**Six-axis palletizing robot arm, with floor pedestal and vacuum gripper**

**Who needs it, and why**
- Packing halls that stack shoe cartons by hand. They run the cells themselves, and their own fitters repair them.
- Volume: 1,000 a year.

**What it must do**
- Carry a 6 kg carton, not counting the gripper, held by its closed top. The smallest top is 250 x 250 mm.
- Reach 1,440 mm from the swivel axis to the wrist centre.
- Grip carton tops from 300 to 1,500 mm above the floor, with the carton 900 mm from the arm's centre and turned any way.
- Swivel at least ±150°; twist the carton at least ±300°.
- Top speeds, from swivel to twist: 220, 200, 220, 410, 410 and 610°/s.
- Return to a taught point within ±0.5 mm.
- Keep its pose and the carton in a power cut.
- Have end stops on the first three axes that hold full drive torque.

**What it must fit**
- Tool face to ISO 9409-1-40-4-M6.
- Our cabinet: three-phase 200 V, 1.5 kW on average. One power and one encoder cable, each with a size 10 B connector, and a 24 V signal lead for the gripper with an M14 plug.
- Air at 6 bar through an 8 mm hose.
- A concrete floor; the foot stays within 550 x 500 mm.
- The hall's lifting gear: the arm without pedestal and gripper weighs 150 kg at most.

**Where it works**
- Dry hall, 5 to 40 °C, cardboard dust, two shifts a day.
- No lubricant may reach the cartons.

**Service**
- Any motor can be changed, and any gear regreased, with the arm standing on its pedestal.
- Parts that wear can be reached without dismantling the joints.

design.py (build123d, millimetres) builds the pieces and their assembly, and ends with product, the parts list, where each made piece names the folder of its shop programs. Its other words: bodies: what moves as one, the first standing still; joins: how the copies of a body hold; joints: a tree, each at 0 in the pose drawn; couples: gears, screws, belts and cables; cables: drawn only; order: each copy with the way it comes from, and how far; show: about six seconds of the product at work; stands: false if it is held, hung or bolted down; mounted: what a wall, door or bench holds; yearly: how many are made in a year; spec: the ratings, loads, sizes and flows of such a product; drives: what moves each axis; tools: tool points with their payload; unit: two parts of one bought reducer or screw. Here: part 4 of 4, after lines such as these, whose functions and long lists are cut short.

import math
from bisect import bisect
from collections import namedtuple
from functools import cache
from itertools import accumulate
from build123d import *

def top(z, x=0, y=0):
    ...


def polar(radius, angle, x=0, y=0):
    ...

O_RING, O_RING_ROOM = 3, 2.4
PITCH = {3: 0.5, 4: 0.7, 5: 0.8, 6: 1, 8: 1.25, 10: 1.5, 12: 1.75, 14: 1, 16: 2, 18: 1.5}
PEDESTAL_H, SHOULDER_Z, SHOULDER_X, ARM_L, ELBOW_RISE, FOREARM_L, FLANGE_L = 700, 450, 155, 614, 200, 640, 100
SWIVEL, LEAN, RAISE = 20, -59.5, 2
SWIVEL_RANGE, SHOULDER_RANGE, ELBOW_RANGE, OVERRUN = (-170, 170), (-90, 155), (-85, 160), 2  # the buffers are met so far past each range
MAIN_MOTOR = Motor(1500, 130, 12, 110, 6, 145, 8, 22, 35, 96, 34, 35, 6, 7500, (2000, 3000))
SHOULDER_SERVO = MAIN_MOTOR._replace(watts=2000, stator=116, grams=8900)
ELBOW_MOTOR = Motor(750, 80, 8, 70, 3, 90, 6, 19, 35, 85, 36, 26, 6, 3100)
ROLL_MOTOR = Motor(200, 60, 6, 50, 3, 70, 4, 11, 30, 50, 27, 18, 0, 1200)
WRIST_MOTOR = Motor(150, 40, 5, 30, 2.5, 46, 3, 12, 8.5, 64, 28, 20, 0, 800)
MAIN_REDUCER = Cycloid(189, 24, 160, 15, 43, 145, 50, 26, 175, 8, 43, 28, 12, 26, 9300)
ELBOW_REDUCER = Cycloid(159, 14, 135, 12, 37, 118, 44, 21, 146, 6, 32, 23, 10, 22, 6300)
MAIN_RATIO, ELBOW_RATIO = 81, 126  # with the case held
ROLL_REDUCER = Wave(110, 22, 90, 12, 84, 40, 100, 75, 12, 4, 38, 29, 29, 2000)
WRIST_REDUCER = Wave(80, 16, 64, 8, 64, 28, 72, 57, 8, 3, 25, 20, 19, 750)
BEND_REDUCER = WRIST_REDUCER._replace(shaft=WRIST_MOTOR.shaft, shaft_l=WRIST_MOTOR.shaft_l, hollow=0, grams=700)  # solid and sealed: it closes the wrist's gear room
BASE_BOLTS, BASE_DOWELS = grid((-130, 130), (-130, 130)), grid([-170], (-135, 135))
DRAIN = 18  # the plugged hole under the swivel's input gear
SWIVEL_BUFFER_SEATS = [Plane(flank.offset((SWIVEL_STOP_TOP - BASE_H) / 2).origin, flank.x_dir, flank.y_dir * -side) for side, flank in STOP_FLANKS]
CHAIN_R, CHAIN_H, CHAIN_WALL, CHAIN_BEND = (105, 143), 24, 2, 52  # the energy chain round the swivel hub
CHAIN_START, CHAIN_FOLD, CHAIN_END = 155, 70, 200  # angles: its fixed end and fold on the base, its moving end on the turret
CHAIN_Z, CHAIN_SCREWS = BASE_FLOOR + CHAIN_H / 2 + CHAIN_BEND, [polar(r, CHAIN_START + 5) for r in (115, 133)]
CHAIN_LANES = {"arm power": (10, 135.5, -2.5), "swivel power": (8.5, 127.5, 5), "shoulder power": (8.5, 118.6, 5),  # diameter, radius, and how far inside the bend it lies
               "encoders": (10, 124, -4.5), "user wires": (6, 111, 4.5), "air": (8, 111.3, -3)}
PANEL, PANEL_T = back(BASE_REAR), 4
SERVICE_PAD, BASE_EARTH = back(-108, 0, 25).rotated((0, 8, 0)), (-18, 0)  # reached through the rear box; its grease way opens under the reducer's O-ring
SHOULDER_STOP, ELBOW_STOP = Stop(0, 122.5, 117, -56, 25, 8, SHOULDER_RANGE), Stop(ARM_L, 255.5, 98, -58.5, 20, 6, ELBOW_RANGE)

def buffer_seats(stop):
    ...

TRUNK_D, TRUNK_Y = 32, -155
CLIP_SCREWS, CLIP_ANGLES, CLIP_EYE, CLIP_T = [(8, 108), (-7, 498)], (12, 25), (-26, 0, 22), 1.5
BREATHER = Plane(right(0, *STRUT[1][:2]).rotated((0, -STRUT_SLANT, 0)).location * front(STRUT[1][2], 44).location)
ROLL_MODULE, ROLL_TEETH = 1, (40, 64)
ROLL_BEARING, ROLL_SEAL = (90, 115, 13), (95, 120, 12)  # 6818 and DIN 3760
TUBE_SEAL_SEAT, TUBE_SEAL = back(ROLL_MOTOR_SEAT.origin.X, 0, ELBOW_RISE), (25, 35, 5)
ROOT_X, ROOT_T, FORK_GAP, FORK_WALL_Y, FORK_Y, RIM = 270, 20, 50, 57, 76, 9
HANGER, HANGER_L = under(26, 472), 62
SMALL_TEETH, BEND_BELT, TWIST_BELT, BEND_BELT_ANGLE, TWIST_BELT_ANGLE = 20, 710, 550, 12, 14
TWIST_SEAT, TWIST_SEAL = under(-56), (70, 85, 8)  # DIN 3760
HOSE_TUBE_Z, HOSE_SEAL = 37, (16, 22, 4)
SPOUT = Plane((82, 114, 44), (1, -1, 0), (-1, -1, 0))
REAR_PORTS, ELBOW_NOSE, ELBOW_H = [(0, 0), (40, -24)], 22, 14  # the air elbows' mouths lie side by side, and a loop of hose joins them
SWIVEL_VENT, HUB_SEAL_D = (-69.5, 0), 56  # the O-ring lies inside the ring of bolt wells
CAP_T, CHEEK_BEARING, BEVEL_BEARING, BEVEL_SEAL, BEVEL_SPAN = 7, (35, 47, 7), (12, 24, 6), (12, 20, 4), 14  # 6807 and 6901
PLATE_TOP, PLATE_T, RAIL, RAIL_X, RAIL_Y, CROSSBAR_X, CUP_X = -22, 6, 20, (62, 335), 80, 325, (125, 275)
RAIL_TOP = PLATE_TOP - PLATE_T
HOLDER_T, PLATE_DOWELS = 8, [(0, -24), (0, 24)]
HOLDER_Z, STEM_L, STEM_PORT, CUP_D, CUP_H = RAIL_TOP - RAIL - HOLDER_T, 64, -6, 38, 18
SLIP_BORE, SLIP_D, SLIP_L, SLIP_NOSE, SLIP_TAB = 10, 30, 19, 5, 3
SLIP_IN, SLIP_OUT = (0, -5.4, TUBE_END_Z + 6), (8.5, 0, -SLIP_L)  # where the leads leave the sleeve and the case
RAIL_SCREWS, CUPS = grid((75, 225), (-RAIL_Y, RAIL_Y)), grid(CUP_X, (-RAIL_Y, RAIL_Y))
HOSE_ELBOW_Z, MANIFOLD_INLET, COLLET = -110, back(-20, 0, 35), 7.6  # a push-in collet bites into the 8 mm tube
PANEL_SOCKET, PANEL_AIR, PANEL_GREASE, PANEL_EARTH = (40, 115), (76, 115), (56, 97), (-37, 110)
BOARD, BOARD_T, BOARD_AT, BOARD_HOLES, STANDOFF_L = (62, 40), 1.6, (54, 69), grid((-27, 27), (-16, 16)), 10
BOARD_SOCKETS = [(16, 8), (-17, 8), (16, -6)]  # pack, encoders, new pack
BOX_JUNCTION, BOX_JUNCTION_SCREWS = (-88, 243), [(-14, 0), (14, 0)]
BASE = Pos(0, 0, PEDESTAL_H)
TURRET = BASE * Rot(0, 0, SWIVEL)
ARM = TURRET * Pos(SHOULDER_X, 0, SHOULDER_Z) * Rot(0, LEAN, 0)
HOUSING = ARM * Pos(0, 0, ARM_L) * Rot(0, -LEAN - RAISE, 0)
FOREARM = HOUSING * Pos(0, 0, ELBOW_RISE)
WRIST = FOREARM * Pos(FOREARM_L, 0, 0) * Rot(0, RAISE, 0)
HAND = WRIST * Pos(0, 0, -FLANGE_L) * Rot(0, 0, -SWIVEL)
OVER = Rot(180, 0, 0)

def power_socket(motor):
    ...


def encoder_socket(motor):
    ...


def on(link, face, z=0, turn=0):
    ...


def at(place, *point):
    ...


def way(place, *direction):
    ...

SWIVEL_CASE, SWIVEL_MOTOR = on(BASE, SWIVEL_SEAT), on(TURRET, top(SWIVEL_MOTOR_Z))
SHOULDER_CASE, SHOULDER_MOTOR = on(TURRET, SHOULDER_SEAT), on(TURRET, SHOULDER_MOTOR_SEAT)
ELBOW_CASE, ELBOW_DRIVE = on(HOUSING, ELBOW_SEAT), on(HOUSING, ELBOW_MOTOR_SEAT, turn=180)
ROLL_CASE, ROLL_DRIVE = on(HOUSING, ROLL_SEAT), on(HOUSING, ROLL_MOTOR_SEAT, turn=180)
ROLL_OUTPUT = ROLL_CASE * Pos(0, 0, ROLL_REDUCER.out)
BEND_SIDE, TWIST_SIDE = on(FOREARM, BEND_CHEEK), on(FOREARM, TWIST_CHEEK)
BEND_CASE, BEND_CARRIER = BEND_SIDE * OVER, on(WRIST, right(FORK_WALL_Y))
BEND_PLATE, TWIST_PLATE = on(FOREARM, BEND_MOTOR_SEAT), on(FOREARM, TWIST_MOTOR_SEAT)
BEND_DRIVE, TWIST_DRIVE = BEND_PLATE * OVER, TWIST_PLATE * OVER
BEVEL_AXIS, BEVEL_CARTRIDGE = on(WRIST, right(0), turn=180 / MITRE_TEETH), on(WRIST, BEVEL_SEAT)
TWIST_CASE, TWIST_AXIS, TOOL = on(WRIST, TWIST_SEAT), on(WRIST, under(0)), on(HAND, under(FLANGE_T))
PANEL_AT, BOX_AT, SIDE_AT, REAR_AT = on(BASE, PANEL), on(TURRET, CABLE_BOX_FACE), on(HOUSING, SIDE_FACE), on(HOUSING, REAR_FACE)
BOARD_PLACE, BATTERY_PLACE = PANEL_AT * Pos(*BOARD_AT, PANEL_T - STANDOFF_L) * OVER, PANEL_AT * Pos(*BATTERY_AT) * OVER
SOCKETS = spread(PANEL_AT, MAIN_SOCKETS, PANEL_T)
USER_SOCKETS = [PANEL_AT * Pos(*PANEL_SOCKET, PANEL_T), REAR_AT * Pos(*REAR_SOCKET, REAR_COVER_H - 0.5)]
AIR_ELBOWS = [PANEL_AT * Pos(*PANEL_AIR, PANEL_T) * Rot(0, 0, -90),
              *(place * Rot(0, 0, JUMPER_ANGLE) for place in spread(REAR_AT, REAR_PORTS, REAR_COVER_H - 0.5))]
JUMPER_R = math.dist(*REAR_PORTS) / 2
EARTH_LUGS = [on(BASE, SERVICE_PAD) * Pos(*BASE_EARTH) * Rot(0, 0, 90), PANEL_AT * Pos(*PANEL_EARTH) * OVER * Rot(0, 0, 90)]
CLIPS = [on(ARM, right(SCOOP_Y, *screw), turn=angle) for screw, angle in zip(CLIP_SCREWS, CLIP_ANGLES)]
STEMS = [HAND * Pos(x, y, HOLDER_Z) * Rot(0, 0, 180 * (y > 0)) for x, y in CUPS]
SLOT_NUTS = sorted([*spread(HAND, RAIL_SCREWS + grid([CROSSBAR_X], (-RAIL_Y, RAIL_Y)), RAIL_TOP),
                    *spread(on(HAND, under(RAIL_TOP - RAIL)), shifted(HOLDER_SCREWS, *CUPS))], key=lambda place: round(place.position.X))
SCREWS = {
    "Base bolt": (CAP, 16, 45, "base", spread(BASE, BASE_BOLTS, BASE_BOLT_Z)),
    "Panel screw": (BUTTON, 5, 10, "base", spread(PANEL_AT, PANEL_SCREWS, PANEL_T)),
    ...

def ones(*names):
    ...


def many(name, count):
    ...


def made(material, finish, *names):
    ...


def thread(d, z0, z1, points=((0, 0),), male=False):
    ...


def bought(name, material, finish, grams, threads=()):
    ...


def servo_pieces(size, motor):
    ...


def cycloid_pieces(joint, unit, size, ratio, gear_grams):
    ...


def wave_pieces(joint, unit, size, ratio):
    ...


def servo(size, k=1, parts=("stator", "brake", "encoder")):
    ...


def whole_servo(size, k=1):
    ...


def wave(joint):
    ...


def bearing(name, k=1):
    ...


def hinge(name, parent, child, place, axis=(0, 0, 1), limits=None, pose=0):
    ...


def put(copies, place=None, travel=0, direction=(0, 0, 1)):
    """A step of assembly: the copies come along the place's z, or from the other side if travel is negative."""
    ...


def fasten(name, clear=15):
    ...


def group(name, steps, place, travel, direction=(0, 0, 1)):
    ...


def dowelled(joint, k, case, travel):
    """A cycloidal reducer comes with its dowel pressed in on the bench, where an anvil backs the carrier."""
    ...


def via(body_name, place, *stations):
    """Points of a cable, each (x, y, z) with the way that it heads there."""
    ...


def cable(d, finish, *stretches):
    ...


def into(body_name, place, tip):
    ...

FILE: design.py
def swivel_loop(line):
    """A line's lane in the energy chain: into its fixed end, out along the base's floor, up through the fold, and back under the turret."""
    _, r, inside = CHAIN_LANES[line]
    bend, centre = CHAIN_BEND - inside, polar(CHAIN_R[1] + 43, CHAIN_START)
    entry = (centre[0], centre[1] - (CHAIN_R[1] + 43 - r), CHAIN_Z - bend + 6, 1, 0, -0.25)
    out = [(*polar(r, angle), CHAIN_Z - bend, *polar(1, angle - 90), 0) for angle in (CHAIN_START, 130, 100)]
    fold = []
    for turned_by in range(0, 181, 45):
        down, ahead = polar(bend, turned_by)
        angle = CHAIN_FOLD - math.degrees(math.asin(ahead / r))
        fold.append((*polar(r, angle), CHAIN_Z - down, *polar(down, angle - 90), ahead))
    back_run = [(*polar(r, angle), CHAIN_Z + bend, *polar(1, angle + 90), 0) for angle in range(CHAIN_FOLD - SWIVEL + 30, CHAIN_END + 1, 30)]
    return via("base", BASE, entry, *out, *fold) + via("turret", TURRET, *back_run)


def riser(r, angle, x, y=-144):
    """From that loop up into the turret's box."""
    return via("turret", TURRET, (*polar(r, angle), 152, *polar(1, angle + 90), 1.5), (x, y, 215, 0, -0.2, 1))


def through_chain(line, finish, place, start, rise):
    return cable(CHAIN_LANES[line][0], finish, via("base", place, (*start, 0, 0, -1)), swivel_loop(line), rise)


def through_roll(y, z):
    return via("elbow housing", FOREARM, (150, y, z, 1, 0, 0)) + via("forearm", FOREARM, (ROOT_X + ROOT_T - 4, y, z, 1, 0, 0))


def through_wrist(y):
    return (via("forearm", FOREARM, (385, y, -24, 1, 0, -0.3), (HANGER.origin.X, y, HANGER.origin.Z - HANGER_L, 1, 0, 0), (540, y, -12, 0.2, 0, 1), (536, y, 36, 0, 0, 1), (568, y, 67, 1, 0, 0))
            + via("wrist", WRIST, (-30, y, 62, 1, 0, 0), (0, y, 32, 0, 0, -1), (0, y, -80, 0, 0, -1)))


def from_elbow_junction(y, z):
    return via("elbow housing", HOUSING, (193, y, z, -1, 0, 0))


BLUE, BLACK, LEAD, HOSE = "#2f86f6 paint", "black paint", "black rubber", "#1c56c8 plastic"
SCREW_FINISH = {"Shoulder carrier bolt": BLUE, "Elbow carrier bolt": BLUE, "Box screw": "zinc steel", "Wrist drain screw": BLUE, "Buffer screw": BLUE}
LINKS = {
    "base": [],
    "turret": [*ones("Swivel reducer carrier", "Swivel hub", "Turret", "Box cover", "Box junction", "Lead bracket", "Shoulder reducer case", "Shoulder motor O-ring"),
               "Swivel motor O-ring-1", *servo("Main"), *servo("Shoulder"), "Main case O-ring-2", *many("Swivel washer", 6),
               *ones("Carrier dowel", "Hub dowel", "Chain bracket", "Outlet grommet")],
    "swivel rotor": ["Main rotor-1", "Swivel input gear-1"],
    "shoulder rotor": ones("Shoulder rotor", "Shoulder input gear"),
    "lower arm": [*ones("Shoulder reducer carrier", "Lower arm", "Elbow reducer carrier"), *many("Grease nipple", 2), *many("Trunk clip", 2),
                  *many("Shoulder washer", 6), *many("Elbow washer", 6), *many("Shoulder buffer", 2), *many("Elbow buffer", 2), "Carrier dowel-2", "Carrier dowel-3"],

    "elbow housing": [*ones("Elbow housing", "Elbow reducer case", "Elbow case O-ring", "Elbow motor O-ring", "Grommet", "Elbow junction", "Side cover", "Rear cover",
                            "Spout bush", "Shelf plate", "Roll reducer case", "Roll bearing outer", "Roll seal", "Tube seal", "Roll motor O-ring", "Breather"),
                      *servo("Elbow"), *servo("Roll"), "Grease nipple-3", "User socket-2", "User plug-2", "Air elbow-2", "Air elbow-3", *many("Lock nut", 5)[2:]],
    "elbow rotor": ones("Elbow rotor", "Elbow input gear"),
    "roll rotor": ones("Roll rotor", "Roll pinion"),
    "roll input": ones("Roll wave generator", "Roll gear"),
    "forearm": [*ones("Forearm", "Roll reducer output", "Roll shaft", "Roll bearing inner", "Cable tube", "Bend belt", "Twist belt", "Right belt cover", "Left belt cover",
                      "Bend cap", "Bend reducer case", "Bearing cap", "Cheek bearing outer", "Hose hanger", "Roll dowel"), *many("Motor plate", 2), *servo("Wrist", 1), *servo("Wrist", 2)],
    "bend rotor": ["Wrist rotor-1", "Small pulley-1", "Pulley washer-1"],
    "twist rotor": ["Wrist rotor-2", "Small pulley-2", "Pulley washer-2"],
    "bend input": ["Bend wave generator-1", "Small pulley-4", "Pulley washer-4"],
    "wrist": [*ones("Wrist body", "Bend reducer output", "Bevel housing", "Bevel seal", "Cheek bearing inner", "Bearing spacer", "Hose tube", "Twist seal", "Seal plate"),
              *many("Bevel bearing outer", 2), "Wrist reducer case-1", "Slip ring sleeve-1"],
    "bevel shaft": [*ones("Bevel shaft", "Mitre pinion", "Key"), *many("Bevel bearing inner", 2), "Small pulley-3", "Pulley washer-3"],
    "twist input": ones("Wrist wave generator", "Mitre gear"),
    "hand": [*ones("Tool flange", "Slip ring case", "Tool dowel", "Gripper adapter", "Gripper plate", "Plate bush", "Crossbar", "Ejector", "Valve", "Vacuum switch", "Manifold", "Hose elbow"),
             "Wrist reducer output-1", *many("Rail", 2), *many("Slot nut", len(SLOT_NUTS)), *many("Cup holder", 4), *many("Cup stem", 4), *many("Suction cup", 4),
             *many("Rail washer", 4), *many("Holder washer", 8), "Air tube-1", "Flange seal-1", *many("Plate dowel", 2)],
}

product = {
    "name": "Six-axis palletizing robot arm",
    "yearly": 1000,
    "pieces": {
        **made("mild steel S235", BLACK, "Floor plate", "Column", "Top plate", "Box cover", "Shelf plate"),
        **made("mild steel S235", BLUE, "Connector plate"),
        **made("mild steel S235", "zinc steel", "Lead bracket", "Motor plate", "Seal plate", "Pulley washer"),
        **made("cast iron", BLUE, "Base"),
        **made("aluminium A356", BLUE, "Turret", "Lower arm", "Elbow housing", "Forearm", "Wrist body", "Side cover", "Rear cover"),  # the foundry delivers the links in T6
        **made("aluminium A380", BLUE, "Right belt cover", "Left belt cover"),
        **made("aluminium 6061-T6", "aluminium", "Swivel hub", "Bend cap", "Bearing cap", "Bearing spacer", "Small pulley",
               "Gripper adapter", "Gripper plate", "Cup holder"),
        **made("aluminium 6063-T6", "aluminium", "Rail", "Crossbar"),
        **made("stainless steel 304", "steel", "Cable tube", "Hose tube"),  # lip seals run on them
        **made("steel C45", "steel", "Roll shaft", "Bevel housing", "Bevel shaft", "Tool flange"),
        **made("alloy steel 42CrMo4", "steel", "Roll pinion", "Roll gear", "Mitre pinion", "Mitre gear"),
        **made("FR4", "green plastic", "Battery board"),
        **servo_pieces("Main", MAIN_MOTOR), **servo_pieces("Shoulder", SHOULDER_SERVO),
        **servo_pieces("Elbow", ELBOW_MOTOR), **servo_pieces("Roll", ROLL_MOTOR), **servo_pieces("Wrist", WRIST_MOTOR),
        **cycloid_pieces("Swivel", MAIN_REDUCER, "80 compact", MAIN_RATIO, 680), **cycloid_pieces("Shoulder", MAIN_REDUCER, "80 compact", MAIN_RATIO, 360),
        **cycloid_pieces("Elbow", ELBOW_REDUCER, "42 compact", ELBOW_RATIO, 350),
        **wave_pieces("Roll", ROLL_REDUCER, 25, 50), **wave_pieces("Bend", BEND_REDUCER, "17 high torque", 80), **wave_pieces("Wrist", WRIST_REDUCER, "17 high torque", 50),
        **{f"Roll bearing {ring}": bought("ball bearing 6818, 90 x 115 x 13", "steel", "steel", 140) for ring in ("inner", "outer")},
        **{f"Cheek bearing {ring}": bought("ball bearing 6807-2RS, 35 x 47 x 7", "steel", "steel", 15) for ring in ("inner", "outer")},
        **{f"Bevel bearing {ring}": {"bought": "BEARING 6901"} for ring in ("inner", "outer")},
        **{f"{name} O-ring": {"bought": f"ORING {seat - 2 * O_RING}x{O_RING}"}
           for name, seat in (("Main case", MAIN_REDUCER.pilot), ("Elbow case", ELBOW_REDUCER.pilot), ("Swivel motor", HUB_SEAL_D),
                              ("Shoulder motor", MAIN_MOTOR.pilot), ("Elbow motor", ELBOW_MOTOR.pilot), ("Roll motor", ROLL_MOTOR.pilot))},
        **{f"{name} seal": bought("lip seal {} x {} x {}".format(*size), "rubber NBR", LEAD, grams)
           for name, size, grams in (("Roll", ROLL_SEAL, 70), ("Twist", TWIST_SEAL, 22), ("Tube", TUBE_SEAL, 5), ("Bevel", BEVEL_SEAL, 2), ("Flange", HOSE_SEAL, 2))},
        "Bend belt": bought(f"toothed belt HTD {BEND_BELT}-5M-9", "rubber CR", LEAD, 25),
        "Twist belt": bought(f"toothed belt HTD {TWIST_BELT}-5M-9", "rubber CR", LEAD, 19),
        "Swivel buffer": bought("polyurethane buffer strip 13 x 8 with steel screw sleeves", "TPU", "#173f9c plastic", 11),
        **{f"{name} buffer": bought(f"polyurethane buffer {stop.buffer} x {stop.buffer} on a steel plate with M{stop.stud} stud", "TPU", "black plastic", grams,
                                    thread(stop.stud, 0, -1.5 * stop.stud, male=True)) for name, stop, grams in (("Shoulder", SHOULDER_STOP, 26), ("Elbow", ELBOW_STOP, 13))},
        **{name: bought("circular energy chain 38 x 24, R52, with end brackets and strain-relief clamps", "PA6", "black plastic", grams)
           for name, grams in (("Energy chain", 260), ("Chain bracket", 20))},
        "Bulkhead nipple": bought("bulkhead grease nipple M8 with cap and tail for a 6 mm grease line", "steel", "#e0c040 plastic", 9, thread(8, 0, -7, male=True)),
        "Grease union": bought("push-in union M8 for a 6 mm grease line", "brass", "steel", 10, thread(8, 0, -7, male=True)),
        "Drain plug": bought(f"screw plug DIN 906 M{DRAIN} x {PITCH[DRAIN]}", "steel", "blackened steel", 13, thread(DRAIN, 0, -8, male=True)),
        "Breather": bought("sintered breather M8", "brass", "brass", 7, thread(8, 0, -7, male=True)),
        "Outlet grommet": bought("split strain-relief grommet 32", "rubber NBR", LEAD, 28),
        "Grease nipple": bought("grease nipple M8 with cap", "steel", "#e0c040 plastic", 7, thread(8, 0, -7, male=True)),
        "Grommet": bought("grommet 22 x 16", "rubber NBR", LEAD, 4),
        "Spout bush": bought("cable grommet 36 x 32", "rubber NBR", LEAD, 9),
        "Hose hanger": bought("lined stand-off hose clip 16 with M5 stud", "steel", "blackened steel", 35, thread(5, 0, -6, male=True)),
        **{f"Slip ring {part}": bought(f"through-bore slip ring {SLIP_BORE} x {SLIP_D}, 6 gold circuits 48 V 2 A, 250 rpm, with leads and keyed plugs", "PBT-GF30", "black plastic", grams)
           for part, grams in (("case", 22), ("sleeve", 8))},
        "Plate bush": bought("flanged cable sleeve 25 x 21", "rubber NBR", LEAD, 2.5),
        "Trunk clip": bought("lined P-clip 32", "steel", "blackened steel", 25),
        "Main socket": bought("heavy-duty connector 10 B, modular, 400 V 25 A, latched", "aluminium", "grey paint", 150),
        "Main plug": bought("heavy-duty connector 10 B, modular, 400 V 25 A, latched", "aluminium", "grey paint", 180),
        "User socket": bought("round connector M14, 17 poles, keyed", "brass", "steel", 16, thread(14, 0, -10, male=True)),
        "User plug": bought("round connector M14, 17 poles, keyed", "brass", "steel", 14),
        "Air elbow": bought("push-in bulkhead elbow M14 for 8 mm hose", "brass", "steel", 30, thread(14, 0, -8, male=True)),
        "Lock nut": bought("bulkhead lock nut M14 x 1", "brass", "steel", 4, thread(14, 0, 4)),
        "Earth lug": bought("ring terminal M4 with toothed washer", "copper", "zinc steel", 2),
        "Air tube": bought("polyurethane tube 8 x 5", "TPU", HOSE, 7),
        "Hose elbow": bought("rotary push-in elbow with ball bearings for 8 mm hose, 400 rpm", "brass", "steel", 30),
        "Box junction": bought("harness junction connector block, 400 V 25 A, keyed, with air union", "PA6", "grey plastic", 220, thread(5, 0, -12, BOX_JUNCTION_SCREWS)),
        "Elbow junction": bought("harness junction connector block, 400 V 16 A, keyed, with air union", "PA6", "grey plastic", 110),
        "Battery": bought("lithium battery pack 3.6 V 2.4 Ah, not rechargeable, with protection and keyed plug", "ABS", "black plastic", 28),
        "Ejector": bought("vacuum ejector with check valve, blow-off port, filter and silencer, 1.0 nozzle", "PA6", "black plastic", 60),
        "Valve": bought("twin 2/2 solenoid valve 24 V 2 x 1 W, vacuum normally open, blow-off normally closed", "PA6", "#5a8fe0 plastic", 55),
        "Vacuum switch": bought("vacuum switch 24 V", "PA6", "grey plastic", 25),
        "Manifold": bought("push-in manifold, one pressure and one vacuum gallery", "aluminium", "dark grey paint", 70),
        "Cup stem": bought("spring-loaded cup stem M8 with side port", "brass", "steel", 60, thread(8, 0, HOLDER_T, male=True)),
        "Suction cup": bought("suction cup 38", "rubber NBR", "#5a8fe0 plastic", 6),
        "Slot nut": bought("slot nut M4 for slot 6", "steel", "zinc steel", 3, thread(4, -0.3, -5)),
        "Standoff": {"bought": f"STANDOFF M3x{STANDOFF_L}"},
        **{f"{name} washer": {"bought": f"ISO7089 M{d}"} for name, d in (("Rail", 4), ("Holder", 4), ("Swivel", 12))},
        **{f"{name} washer": {"bought": f"ISO7089 M{d}", "finish": BLUE} for name, d in (("Shoulder", 12), ("Elbow", 10))},
        "Base dowel": {"bought": "ISO2338 12x40"},
        **{f"{name} dowel": {"bought": "ISO2338 8x16"} for name in ("Carrier", "Hub")},
        **{f"{name} dowel": {"bought": "ISO2338 6x12"} for name in ("Roll", "Tool", "Plate")},
        "Key": bought("parallel key DIN 6885 A 2 x 2 x 10", "steel", "steel", 0.3),
        **{name: {"bought": f"{standard} M{d}x{length}", "finish": SCREW_FINISH.get(name, "blackened steel")} for name, (standard, d, length, _, _) in SCREWS.items()},
    },
    "bodies": {link: copies + [copy for name, row in SCREWS.items() if row[3] == link for copy in many(name, len(row[4]))] for link, copies in LINKS.items()},
    "joins": [
        ["Column-1", "Floor plate-1", "weld"], ["Column-1", "Top plate-1", "weld"],  # MAG fillets all round
        *[[dowel, "Top plate-1", "press"] for dowel in many("Base dowel", 2)],
        *[[standoff, "Connector plate-1", "press"] for standoff in many("Standoff", 4)],  # self-clinching
        # Outer rings slide into their seats. The roll and cheek bearings float, since the reducers' crossed rollers place forearm and wrist.
        ["Roll bearing inner-1", "Roll shaft-1", "press"], ["Roll seal-1", "Elbow housing-1", "press"],
        ["Cheek bearing inner-1", "Bevel housing-1", "press"], ["Twist seal-1", "Wrist body-1", "press"],
        ["Tube seal-1", "Elbow housing-1", "press"], ["Bevel seal-1", "Bevel housing-1", "press"], ["Flange seal-1", "Tool flange-1", "press"],
        *[[dowel, f"{joint} reducer carrier-1", "press"] for dowel, joint in zip(many("Carrier dowel", 3), ("Swivel", "Shoulder", "Elbow"))],
        ["Hub dowel-1", "Swivel hub-1", "press"], ["Roll dowel-1", "Roll shaft-1", "press"], *[[dowel, "Gripper adapter-1", "press"] for dowel in many("Plate dowel", 2)],
        *[[ring, "Bevel shaft-1", "press"] for ring in many("Bevel bearing inner", 2)],
        ["Cable tube-1", "Roll shaft-1", "glue"], ["Hose tube-1", "Wrist body-1", "glue"],  # retaining compound
        ["Tool dowel-1", "Tool flange-1", "press"], ["Plate bush-1", "Gripper plate-1", "press"],
        ["Spout bush-1", "Side cover-1", "press"], ["Outlet grommet-1", "Turret-1", "press"],  # their rubber lips hold behind the wall
        ["Air tube-1", "Manifold-1", "press"], ["Air tube-1", "Hose elbow-1", "press"],  # gripped by the push-in collets
        *[[cup, stem, "press"] for cup, stem in zip(many("Suction cup", 4), many("Cup stem", 4))],  # stretched over a barb
    ],
    "joints": [
        hinge("swivel", "base", "turret", SWIVEL_CASE, (0, 0, 1), SWIVEL_RANGE, SWIVEL),
        hinge("shoulder", "turret", "lower arm", SHOULDER_CASE, (0, 0, -1), SHOULDER_RANGE, LEAN),
        hinge("elbow", "lower arm", "elbow housing", ELBOW_CASE, (0, 0, 1), ELBOW_RANGE, LEAN + RAISE),
        hinge("roll", "elbow housing", "forearm", ROLL_OUTPUT, (0, 0, 1), (-180, 180)),
        hinge("bend", "forearm", "wrist", WRIST, (0, 1, 0), (-135, 135), 90 + RAISE),
        hinge("twist", "wrist", "hand", TOOL, (0, 0, 1), (-360, 360), SWIVEL),
        hinge("swivel rotor", "turret", "swivel rotor", SWIVEL_MOTOR),
        hinge("shoulder rotor", "turret", "shoulder rotor", SHOULDER_MOTOR),
        hinge("elbow rotor", "elbow housing", "elbow rotor", ELBOW_DRIVE),
        hinge("roll input", "elbow housing", "roll input", ROLL_CASE),
        hinge("roll rotor", "elbow housing", "roll rotor", ROLL_DRIVE * OVER),
        hinge("bend input", "forearm", "bend input", BEND_SIDE),
        hinge("bend rotor", "forearm", "bend rotor", BEND_PLATE),
        hinge("twist input", "wrist", "twist input", TWIST_CASE),
        hinge("bevel shaft", "wrist", "bevel shaft", BEVEL_CARTRIDGE),
        hinge("twist rotor", "forearm", "twist rotor", TWIST_PLATE),
    ],
    "couples": [
        {"follows": "swivel rotor", "drive": "swivel", "ratio": MAIN_RATIO - 1, "between": ones("Swivel input gear", "Swivel reducer carrier"), "unit": True},  # the motor rides on the carrier
        {"follows": "shoulder rotor", "drive": "shoulder", "ratio": MAIN_RATIO, "between": ones("Shoulder input gear", "Shoulder reducer carrier"), "unit": True},
        {"follows": "elbow rotor", "drive": "elbow", "ratio": ELBOW_RATIO, "between": ones("Elbow input gear", "Elbow reducer carrier"), "unit": True},
        {"follows": "roll input", "drive": "roll", "ratio": -50, "between": ones("Roll wave generator", "Roll reducer output"), "unit": True},
        {"follows": "roll rotor", "drive": "roll input", "ratio": -ROLL_TEETH[1] / ROLL_TEETH[0], "between": ones("Roll pinion", "Roll gear")},
        {"follows": "bend input", "drive": "bend", "ratio": -80, "between": ones("Bend wave generator", "Bend reducer output"), "unit": True},
        {"follows": "bend rotor", "drive": "bend input", "between": ["Small pulley-1", "Small pulley-4"], "belt": "Bend belt-1"},
        {"follows": "twist input", "drive": "twist", "ratio": -50, "between": ones("Wrist wave generator", "Wrist reducer output"), "unit": True},
        {"follows": "bevel shaft", "drive": "twist input", "ratio": -1, "between": ones("Mitre pinion", "Mitre gear")},
        # Bending also turns the bevel shaft against the wrist, and the controller turns the twist motor to make up for it; left out of this couple
        {"follows": "twist rotor", "drive": "bevel shaft", "between": ["Small pulley-2", "Small pulley-3"], "belt": "Twist belt-1"},
    ],
    # Rated motor torques are 7.16, 9.55, 2.39, 0.64 and 0.48 N m, and three times that at peak; cycloidal units pass 80 % of it, strain-wave trains 65 to 70 %.
    # The cycloidal units are rated 784 N m (size 80) and 412 N m (size 42), and the amplifiers limit the peaks of their axes.
    # Where the reducer's rating is lower (the peaks of roll, bend and twist), that stands.
    "drives": [
        {"joint": "swivel", "by": ["Main stator-1", "Main rotor-1"], "rated": 458, "peak": 1000, "speed": 220, "brake": True},
        {"joint": "shoulder", "by": ones("Shoulder stator", "Shoulder rotor"), "rated": 618, "peak": 1100, "speed": 200, "brake": True},
        {"joint": "elbow", "by": ones("Elbow stator", "Elbow rotor"), "rated": 240, "peak": 412, "speed": 220, "brake": True},
        {"joint": "roll", "by": ones("Roll stator", "Roll rotor"), "rated": 35, "peak": 98, "speed": 410, "brake": True},
        {"joint": "bend", "by": ["Wrist stator-1", "Wrist rotor-1"], "rated": 25, "peak": 56, "speed": 410, "brake": True},
        {"joint": "twist", "by": ["Wrist stator-2", "Wrist rotor-2"], "rated": 15.5, "peak": 44, "speed": 610, "brake": True, "with": "bend"},
    ],
    "tools": [{"on": "Gripper plate-1", "at": at(HAND, sum(CUP_X) / 2, 0, HOLDER_Z - STEM_L - CUP_H), "payload_kg": 6}],  # between the cups' lips
    # Rails, all from the controller's cabinet, which fuses each and whose two-channel stop circuit cuts the amplifiers and lets the brakes close:
    #   200 V three-phase from six amplifiers, peak 25, 25, 13, 5, 4.5 and 4.5 A, with earth; 24 V 3 A for the six brakes: black cable, Main plug-1.
    #   5 V 1 A and a serial pair for each of the six encoders: blue cable, Main plug-2; 3.6 V 0.2 mA from Battery-1 through the board while the cabinet is off.
    #   24 V 0.5 A, two outputs for the valve (vacuum off, blow-off) and one input for the vacuum switch: User plug-1. Air at 6 bar: Air elbow-1.
    # Box junction-1 feeds the swivel and shoulder motors; the trunk takes the rest to Elbow junction-1, which feeds the other four and the gripper.
    # The gripper's five cores (24 V, 0 V, the two outputs and the input) cross the twist axis in the slip ring, whose sixth circuit is spare.
    # Each motor has one lead for phases, earth and brake, and one for its encoder.
    "cables": [
        # cabinet cables
        cable(18, LEAD, via("base", SOCKETS[0], (0, 0, 58, 0, 0, 1)),
              via("base", BASE, (-445, 70, 0, 0, 0, -1), (-385, 70, -310, 0.3, 0.1, -1), (-385, 130, -530, -0.4, 0.4, -1), (-590, 250, -691, -1, 0.2, 0), (-760, 260, -691, -1, 0, 0))),
        cable(16, "#173f9c plastic", via("base", SOCKETS[1], (0, 0, 58, 0, 0, 1)),
              via("base", BASE, (-442, 4, 0, 0, 0, -1), (-345, 20, -310, 0.35, 0.1, -1), (-345, 80, -540, -0.4, 0.4, -1), (-560, 205, -692, -1, 0.2, 0), (-740, 215, -692, -1, 0, 0))),
        # the swivel's grease line
        cable(6, "black plastic", via("base", PANEL_AT, (*PANEL_GREASE, PANEL_T - 20, 0, 0, -1)), via("base", BASE, (-215, -52, 52, 1, 0.3, -0.4)),
              via("base", on(BASE, SERVICE_PAD), (0, 0, 16, 0, 0, -1))),
        # base to turret: power, encoders, user wires, air. The chain's fold rolls on at half the turret's speed, but the chain is listed with the base
        through_chain("arm power", LEAD, SOCKETS[0], (-8, -6, -16), riser(138, 224, -90)),
        through_chain("swivel power", LEAD, SOCKETS[0], (11, -2, -16), riser(136, 232, -73, -153)),
        through_chain("shoulder power", LEAD, SOCKETS[0], (11, 22, -16), riser(128, 235, -63, -148)),
        through_chain("encoders", LEAD, SOCKETS[1], (0, 0, -16), riser(123, 227, -70, -140)),
        through_chain("user wires", LEAD, USER_SOCKETS[0], (0, 0, -10), riser(137, 249, -52, -160)),
        through_chain("air", HOSE, AIR_ELBOWS[0], (0, 0, -8), riser(121, 253, -45)),
        # battery to its board, and on to the encoder socket
        cable(3, LEAD, via("base", BATTERY_PLACE, (15, 0, 18, 0, 0, 1), (15.5, -14, 32, 0, -1, 0)), via("base", BOARD_PLACE, (*BOARD_SOCKETS[0], BOARD_T, 0, 0, -1))),
        cable(3, LEAD, via("base", BOARD_PLACE, (*BOARD_SOCKETS[1], BOARD_T, 0, 0, 1)), via("base", SOCKETS[1], (0, -20, -16, 0, 0, 1))),
        # swivel and shoulder motors
        cable(9, LEAD, via("turret", TURRET, (-130, -135, 230, 0, 1, 0), (-130, -55, 230, 0, 1, 0)), into("turret", SWIVEL_MOTOR, power_socket(MAIN_MOTOR))),
        cable(6, LEAD, via("turret", TURRET, (-119, -135, 230, 0, 1, 0), (-119, -62, 230, 0, 1, 0), (-112, -25, 285, 0, 0.3, 1)), into("turret", SWIVEL_MOTOR, encoder_socket(MAIN_MOTOR))),
        cable(9, LEAD, via("turret", TURRET, (-130, -135, 262, 0, 1, 0), (-130, -40, 262, 0, 1, 0), (-100, 70, 298, 0.7, 1, 0.3), (-45, 133, 340, 1, 0.1, 0.6), (22, 135, 415, 0.3, 0, 1)),
              into("turret", SHOULDER_MOTOR, power_socket(SHOULDER_SERVO))),
        cable(6, LEAD, via("turret", TURRET, (-119, -135, 262, 0, 1, 0), (-119, -40, 262, 0, 1, 0), (-90, 64, 300, 0.7, 1, 0.3), (-45, 124, 335, 1, 0.3, 0.6), (35, 195, 410, 0.3, 0.4, 1)),
              into("turret", SHOULDER_MOTOR, encoder_socket(SHOULDER_SERVO))),
        # the trunk, with its loops at shoulder and elbow: loose robot leads of 10 mm at most and the air hose in a cloth sleeve, so each bends by itself
        cable(TRUNK_D, "#8d8a7a rubber",
              via("turret", TURRET, (-42, TRUNK_Y, 240, 1, 0, 0.1), (10, TRUNK_Y, 257, 1, 0, 0.58), (43, TRUNK_Y, 276, 1, 0, 0.58), (104, TRUNK_Y - 18, 311, 1, -0.5, 0.7),
                  (158, TRUNK_Y - 45, 400, 0, -0.1, 1)),
              via("lower arm", CLIPS[0], (*CLIP_EYE, 0, 1, 0)), via("lower arm", ARM, (-36, -145, 230, 0, 0, 1), (-18, -147, 430, 0, 0, 1)),
              via("lower arm", CLIPS[1], (*CLIP_EYE, 0, 1, 0)),
              via("elbow housing", HOUSING, (-2, -175, 30, 0.3, 0.05, 1), (82, -124, 114, 1, 0, 1), (193, -122, 195, 1, 0, 0.3))),
        # elbow and roll motors
        cable(7, LEAD, from_elbow_junction(-90, 176), via("elbow housing", HOUSING, (149, -52, 165, -0.3, 1, -0.5), (140, -5, 100, 0, 0.3, -1), (138, 40, 55, 0, 1, 0), (110, 105, 20, -1, 0.6, -0.7)),
              into("elbow housing", ELBOW_DRIVE, power_socket(ELBOW_MOTOR))),
        cable(5, LEAD, from_elbow_junction(-99, 176), via("elbow housing", HOUSING, (140, -52, 165, -0.3, 1, -0.5), (131, -5, 100, 0, 0.3, -1), (131, 40, 55, 0, 1, 0), (105, 150, 20, -0.6, 1, -0.5)),
              into("elbow housing", ELBOW_DRIVE, encoder_socket(ELBOW_MOTOR))),
        cable(5, LEAD, from_elbow_junction(-90, 184), via("elbow housing", HOUSING, (150, -62, 182, -1, 1, 0), (121, -14, 190, 0, 1, 0.3)), into("elbow housing", ROLL_DRIVE, power_socket(ROLL_MOTOR))),
        cable(4, LEAD, from_elbow_junction(-99, 184), via("elbow housing", HOUSING, (135, -55, 184, -0.6, 1, 0), (86, -15, 190, -1, 0.8, 0.1)), into("elbow housing", ROLL_DRIVE, encoder_socket(ROLL_MOTOR))),
        # bend and twist motors, through the hollow roll axis
        *[cable(4, LEAD, from_elbow_junction(-90, 200 + z0), via("elbow housing", FOREARM, (128, -42, z0, -0.3, 1, 0)), through_roll(y, z),
                via("forearm", FOREARM, *stations), into("forearm", drive, tip(WRIST_MOTOR)))
          for z0, y, z, stations, drive, tip in (
              (10, 2, 7, [(322, 2, 22, 0.2, 0, 1), (300, 0, 54, -0.3, 0, 1)], BEND_DRIVE, power_socket),
              (16, -3, 7, [(322, -16, 20, 0.2, -0.8, 1), (302, -40, 54, -0.3, -0.5, 1)], BEND_DRIVE, encoder_socket),
              (-2, -7, 2, [(345, -10, 6, 1, 0, 0.3), (377, -3, 42, 0.1, 0.1, 1)], TWIST_DRIVE, power_socket),
              (4, 7, 2, [(345, 20, 6, 1, 0.4, 0.3), (379, 38, 42, 0.1, 0.3, 1)], TWIST_DRIVE, encoder_socket))],
        # user wires: the rear socket and its spare lead, the valve and the vacuum switch
        cable(5, LEAD, from_elbow_junction(-90, 224), via("elbow housing", HOUSING, (140, -50, 224, -1, 1, 0)), via("elbow housing", USER_SOCKETS[1], (0, 0, -10, 0, 0, 1))),
        cable(4, LEAD, via("elbow housing", USER_SOCKETS[1], (0, 0, 22, 0, 0, 1)),
              via("elbow housing", HOUSING, (22, -36, 205, 0, -0.3, -1), (26, -42, 162, 0, 0, -1), (0, -20, 138, -1, 0.5, -0.4), (-20, 0, 107, 0, 0, -1))),
        cable(3, LEAD, from_elbow_junction(-90, 192), via("elbow housing", FOREARM, (128, -42, -8, -0.3, 1, 0)), through_roll(-6.5, -4), through_wrist(SLIP_IN[1]),
              via("wrist", on(WRIST, top(-FLANGE_L)), (*SLIP_IN, 0, 0, -1))),
        cable(3, LEAD, via("hand", HAND, (*SLIP_OUT, 0, 0, -1), (*SLIP_OUT[:2], RAIL_TOP, 0, 0, -1), (22, 0, -41, 1, 0, 0), (100, -15, -30, 1, 0, 0.6),
                           (190, -26, -10, 1, 0, 0), (236, -41, -5, 0, -1, 0))),
        cable(3, LEAD, via("hand", HAND, (216, -41, -4, 0, 1, 0), (180, 52, -10, -1, 0, 0))),
        # air: to the rear cover, through the roll axis and the wrist, to the valve, and on to the ejector's nozzle and blow-off port; vacuum to the switch and the cups
        cable(8, HOSE, from_elbow_junction(-101, 216), via("elbow housing", HOUSING, (128, -48, 186, -1, 0.7, -0.5)), via("elbow housing", AIR_ELBOWS[2], (0, 0, -8, 0, 0, 1))),
        cable(8, HOSE, via("elbow housing", AIR_ELBOWS[1], *[(*polar(JUMPER_R, angle, ELBOW_NOSE, JUMPER_R), ELBOW_H, *polar(1, angle - 90), 0) for angle in range(90, -91, -45)])),
        cable(8, HOSE, via("elbow housing", AIR_ELBOWS[1], (0, 0, -8, 0, 0, -1)), through_roll(0, -3), through_wrist(0.5), via("hand", HAND, (0, 0, HOSE_ELBOW_Z + 22, 0, 0, -1))),
        cable(6, HOSE, via("hand", HAND, (196, 0, RAIL_TOP, 0, 0, 1), (226, -41, -6, 0, -1, 0))),
        *[cable(6, HOSE, via("hand", HAND, (211, y, -11, -1, 0, 0), (194, y, -11, -1, 0, 0))) for y in (-56, -48)],
        cable(6, HOSE, via("hand", HAND, (184, -42, -8, 0, 1, 0), (184, -4, RAIL_TOP, 0, 0, -1))),
        cable(4, HOSE, via("hand", HAND, (184, 6, RAIL_TOP, 0, 0, 1), (174, 41, -10, 0, 1, 0))),
        *[cable(4, HOSE, via("hand", HAND, (190 + math.copysign(13, x - 190), math.copysign(12, y), -50, 0, y, 0)), via("hand", stem, (0, 15, STEM_PORT, 0, -1, 0)))
          for (x, y), stem in zip(CUPS, STEMS)],
        # earth: from the power socket to the connector plate and to the base; the links above take theirs from the motors' flanges
        *[cable(3, "#7fb52a plastic", via("base", SOCKETS[0], (8, y, -16, 0, 0, -1)), via("base", lug, (30, 0, 22, -0.3, 0, -1), (12, 0, 2, -1, 0, -0.2)))
          for y, lug in zip((-18, -26), EARTH_LUGS)],
    ],
    # The harness is threaded before the covers close, and washers come captive on their screws
    "order": [
        put("Base-1"), put("Grease union-1", on(BASE, SERVICE_PAD), 240), put("Earth lug-1", on(BASE, SERVICE_PAD), 240), fasten("Base earth screw", 230),
        *[step for k, seat in enumerate(SWIVEL_BUFFER_SEATS)
          for step in (put(f"Swivel buffer-{k + 1}", on(BASE, seat), 20), put(many("Buffer screw", 4)[2 * k:2 * k + 2], on(BASE, seat), 30))],
        put("Main case O-ring-1", BASE, 140), *dowelled("Swivel", 1, SWIVEL_CASE, 160), fasten("Swivel case screw"),
        put("Energy chain-1", BASE, 160), fasten("Chain screw"),
        *group("turret", [put("Swivel hub-1"), put("Hub dowel-1", BASE, 40), fasten("Swivel grease plug"), put("Turret-1", BASE, 50), fasten("Hub screw"),
                          put("Chain bracket-1", BASE, -30), fasten("Chain bracket screw")], BASE, 120),
        put(many("Swivel washer", 6), BASE, 70), fasten("Swivel carrier bolt"), put("Swivel input gear-1", BASE, 400), put("Swivel motor O-ring-1", BASE, 400),
        {"put": whole_servo("Main"), "path": [[0, 0, MAIN_MOTOR.shaft_l + 1], [-340 * v for v in way(TURRET, 1, 0, 0)]]}, fasten("Swivel motor screw"),
        fasten("Swivel draw bolt", 30), put("Drain plug-1", BASE, -20),
        *group("pedestal", [put("Floor plate-1"), put("Column-1", BASE, 40), put("Top plate-1", BASE, 40), put(many("Base dowel", 2), BASE, 30)], BASE, -60),
        *[{"put": [bolt], "path": [[0, 0, 50], [120 * v for v in way(BASE, 0, y, 0)]]} for bolt, (_, y) in zip(many("Base bolt", 4), BASE_BOLTS)],
        put("Main case O-ring-2", SHOULDER_CASE, 160), *dowelled("Shoulder", 2, SHOULDER_CASE, 230), fasten("Shoulder case screw"),
        fasten("Shoulder vent plug"), put("Shoulder motor O-ring-1", SHOULDER_MOTOR, 160),
        *group("shoulder motor", [put(whole_servo("Shoulder")), put("Shoulder input gear-1", SHOULDER_CASE, 40), fasten("Shoulder draw bolt")], SHOULDER_MOTOR, 240),
        fasten("Shoulder motor screw"), put("Lead bracket-1", SHOULDER_MOTOR, 80), fasten("Bracket screw"),
        *group("lower arm", [put("Lower arm-1"), *(put(f"{name} buffer-{k + 1}", on(ARM, seat), 20) for name, stop in (("Shoulder", SHOULDER_STOP), ("Elbow", ELBOW_STOP))
                                                   for k, seat in enumerate(buffer_seats(stop)))], SHOULDER_CASE, 150),
        put(many("Shoulder washer", 6), SHOULDER_CASE, 40), fasten("Shoulder carrier bolt"),
        *group("elbow", [put("Elbow housing-1"), put("Elbow case O-ring-1", ELBOW_CASE, 60), *dowelled("Elbow", 3, ELBOW_CASE, 130),
                         fasten("Elbow case screw"), put("Breather-1", on(HOUSING, BREATHER), 20)], ELBOW_CASE, -80),
        put(many("Elbow washer", 6), ELBOW_CASE, 40), fasten("Elbow carrier bolt"), put(many("Grease nipple", 2), ELBOW_CASE, 80), fasten("Elbow vent plug"),
        put("Elbow motor O-ring-1", ELBOW_DRIVE, 70),
        *group("elbow motor", [put(whole_servo("Elbow")), put("Elbow input gear-1", ELBOW_CASE, 40), fasten("Elbow draw bolt")], ELBOW_DRIVE, 160),
        fasten("Elbow motor screw"), put("Grommet-1", ELBOW_DRIVE, 70),
        *group("roll reducer", [put(wave("Roll")), put("Roll gear-1", ROLL_CASE, -30), fasten("Roll gear screw")], ROLL_CASE, 110), fasten("Roll case screw"),
        *group("roll shaft", [put("Roll shaft-1"), put(bearing("Roll"), ROLL_CASE, -30), put("Cable tube-1", ROLL_CASE, -50)], ROLL_CASE, 130),
        fasten("Roll shaft screw"), put(ones("Roll seal", "Roll dowel"), ROLL_CASE, 30), put(ones("Tube seal", "Roll motor O-ring"), ROLL_DRIVE, 100),
        *group("roll motor", [put(whole_servo("Roll")), put("Roll pinion-1", ROLL_CASE, 30), fasten("Roll pinion screw")], ROLL_DRIVE, 130), fasten("Roll motor screw"),
        put("Grease nipple-3", ELBOW_DRIVE, 30), fasten("Roll vent plug"),
        put("Forearm-1", ROLL_CASE, 30), fasten("Root screw"), put("Hose hanger-1", FOREARM, -60),
        put("Wrist body-1", ROLL_CASE, 140),
        *group("bend reducer", [put("Bend cap-1"), put(wave("Bend"), BEND_CASE, 30), fasten("Bend case screw")], BEND_SIDE, 60),
        fasten("Bend cap screw"), fasten("Bend output screw"),
        *group("bevel cartridge", [put("Bevel shaft-1"), put(bearing("Bevel", 1), TWIST_SIDE, 40), put("Bearing spacer-1", TWIST_SIDE, -50), put(bearing("Bevel", 2), TWIST_SIDE, -30),
                                   put("Mitre pinion-1", TWIST_SIDE, -30), fasten("Mitre pinion screw"),
                                   *group("bevel housing", [put("Bevel housing-1"), put("Bevel seal-1", TWIST_SIDE, -40)], TWIST_SIDE, 60),
                                   fasten("Spacer screw"), put("Key-1", BEVEL_AXIS, 10, (1, 0, 0))], TWIST_SIDE, 80),
        fasten("Bevel housing screw"), put(bearing("Cheek"), TWIST_SIDE, 40), put("Bearing cap-1", TWIST_SIDE, 40), fasten("Bearing cap screw"),
        *group("twist reducer", [put(wave("Wrist")), put("Mitre gear-1", TOOL, -30), fasten("Mitre gear screw")], TOOL, 90), fasten("Twist case screw", 60),
        put("Hose tube-1", HAND, 150), fasten("Wrist grease plug"), fasten("Wrist drain screw"), put("Tool flange-1", TOOL, 30), fasten("Flange screw"),
        put("Twist seal-1", TOOL, 30), put("Seal plate-1", TOOL, 30), fasten("Seal plate screw"),
        put("Flange seal-1", TOOL, 20), put("Tool dowel-1", TOOL, 20),  # the seal goes over the tube's notches on a fitting cone
        *group("bend motor", [put(whole_servo("Wrist", 1)), put("Motor plate-1", BEND_SIDE, 30), fasten("Bend motor screw")], BEND_SIDE, 130),
        *group("twist motor", [put(whole_servo("Wrist", 2)), put("Motor plate-2", TWIST_SIDE, 30), fasten("Twist motor screw")], TWIST_SIDE, 130),
        fasten("Bend plate screw"), fasten("Twist plate screw"),
        put(["Small pulley-1", "Small pulley-4"], BEND_SIDE, 30), put("Bend belt-1", BEND_SIDE, 30), put(["Pulley washer-1", "Pulley washer-4"], BEND_SIDE, 30),
        fasten("Bend motor pulley screw"), fasten("Bend pulley screw"),
        put(["Small pulley-2", "Small pulley-3"], TWIST_SIDE, 30), put("Twist belt-1", TWIST_SIDE, 30), put(["Pulley washer-2", "Pulley washer-3"], TWIST_SIDE, 30),
        fasten("Twist motor pulley screw"), fasten("Bevel pulley screw"),
        put("Left belt cover-1", BEND_SIDE, 30), fasten("Left cover screw"), put("Right belt cover-1", TWIST_SIDE, 30), fasten("Right cover screw"),
        *group("connector plate", [put("Connector plate-1"), put(many("Standoff", 4), PANEL_AT, 20), put("Battery board-1", BOARD_PLACE, 20), fasten("Board screw"),
                                   put("Battery-1", BOARD_PLACE, 30), fasten("Battery screw"), put(many("Main socket", 2), PANEL_AT, 30), fasten("Socket screw"),
                                   put(ones("User socket", "Air elbow", "Bulkhead nipple"), PANEL_AT, 40), put(many("Lock nut", 2), BOARD_PLACE, 30),
                                   put("Earth lug-2", BOARD_PLACE, 30), fasten("Plate earth screw")], PANEL_AT, 40),
        fasten("Panel screw"),
        put("Outlet grommet-1", BOX_AT, 60),
        *group("box cover", [put("Box cover-1"), put("Box junction-1", BOX_AT, -20), fasten("Box junction screw")], BOX_AT, 70), fasten("Box screw"),
        put(many("Trunk clip", 2), ELBOW_CASE, 80), fasten("Clip screw"),
        put("Elbow junction-1", SIDE_AT, 60), fasten("Elbow junction screw"),
        *group("side cover", [put("Side cover-1"), put("Spout bush-1", on(SIDE_AT, SPOUT), 20)], SIDE_AT, 120), fasten("Side cover screw"),
        *group("rear cover", [put("Rear cover-1"), put(["Air elbow-2", "Air elbow-3", "User socket-2"], REAR_AT, 30), put(many("Lock nut", 5)[2:], REAR_AT, -30)], REAR_AT, 60),
        fasten("Rear cover screw"),
        put("Shelf plate-1", HOUSING, 40), fasten("Shelf screw"),

        put([*many("Main plug", 2), "User plug-1"], PANEL_AT, 40), put("User plug-2", REAR_AT, 30),
        *group("gripper", [put("Gripper adapter-1"), put(many("Plate dowel", 2), TOOL, 20), put("Gripper plate-1", TOOL, 20), put(many("Rail", 2), TOOL, 30),
                           *[put([f"Slot nut-{k + 1}", f"Slot nut-{k + 2}"], HAND, 280, (1, 0, 0)) for k in range(0, len(SLOT_NUTS), 2)],
                           put(many("Rail washer", 4), HAND, 20), fasten("Rail screw"), put("Crossbar-1", HAND, 30), fasten("Crossbar screw"),
                           put(many("Cup holder", 4), TOOL, 30), put(many("Holder washer", 8), TOOL, 20), fasten("Holder screw"),
                           put(ones("Ejector", "Valve", "Vacuum switch"), HAND, 30), fasten("Unit screw"), put("Manifold-1", TOOL, 40), fasten("Manifold screw"),
                           put(many("Cup stem", 4), TOOL, 30), put(many("Suction cup", 4), TOOL, 30), put(ones("Slip ring case", "Slip ring sleeve"), HAND, 40)], TOOL, 60),
        fasten("Tool screw"), put("Plate bush-1", TOOL, 40), put("Air tube-1", HAND, -30, (1, 0, 0)), put("Hose elbow-1", HAND, -80, (1, 0, 0)),
    ],
    "show": [
        {"move": {"swivel": 45, "shoulder": 65, "elbow": 35, "bend": -30, "twist": 25}, "seconds": 1.4},
        {"move": {"shoulder": 55, "elbow": 45, "bend": -10}, "seconds": 0.6},
        {"move": {"swivel": -130, "twist": -90}, "seconds": 1.5},
        {"move": {"shoulder": 100, "elbow": 45, "bend": -55}, "seconds": 1},
        {"move": {"swivel": -60, "shoulder": 45, "elbow": 55, "roll": 90, "bend": -50}, "seconds": 1},
        {"move": {"swivel": 0, "shoulder": 0, "elbow": 0, "roll": 0, "bend": 0, "twist": 0}, "seconds": 1},
    ],
    "stands": False,
    "mounted": ["Floor plate-1"],
    "spec": {"grams": 130000 + 106000 + 2000,  # the arm's 130 kg, and estimates for the pedestal and the gripper
             "volts": 200, "watts": 1500, "mates": [["Tool flange-1", "PCD 40"]],
             "flows": [{"of": "air", "bar": 6, "in": at(AIR_ELBOWS[0], ELBOW_NOSE - 1, 0, ELBOW_H), "out": at(AIR_ELBOWS[0], 0, 0, -7), "bore": 5},
                       {"of": "air", "bar": -0.7, "in": at(STEMS[0], 0, 0, -STEM_L - 7), "out": at(STEMS[0], 0, 14, STEM_PORT), "bore": 2.5}]},
}
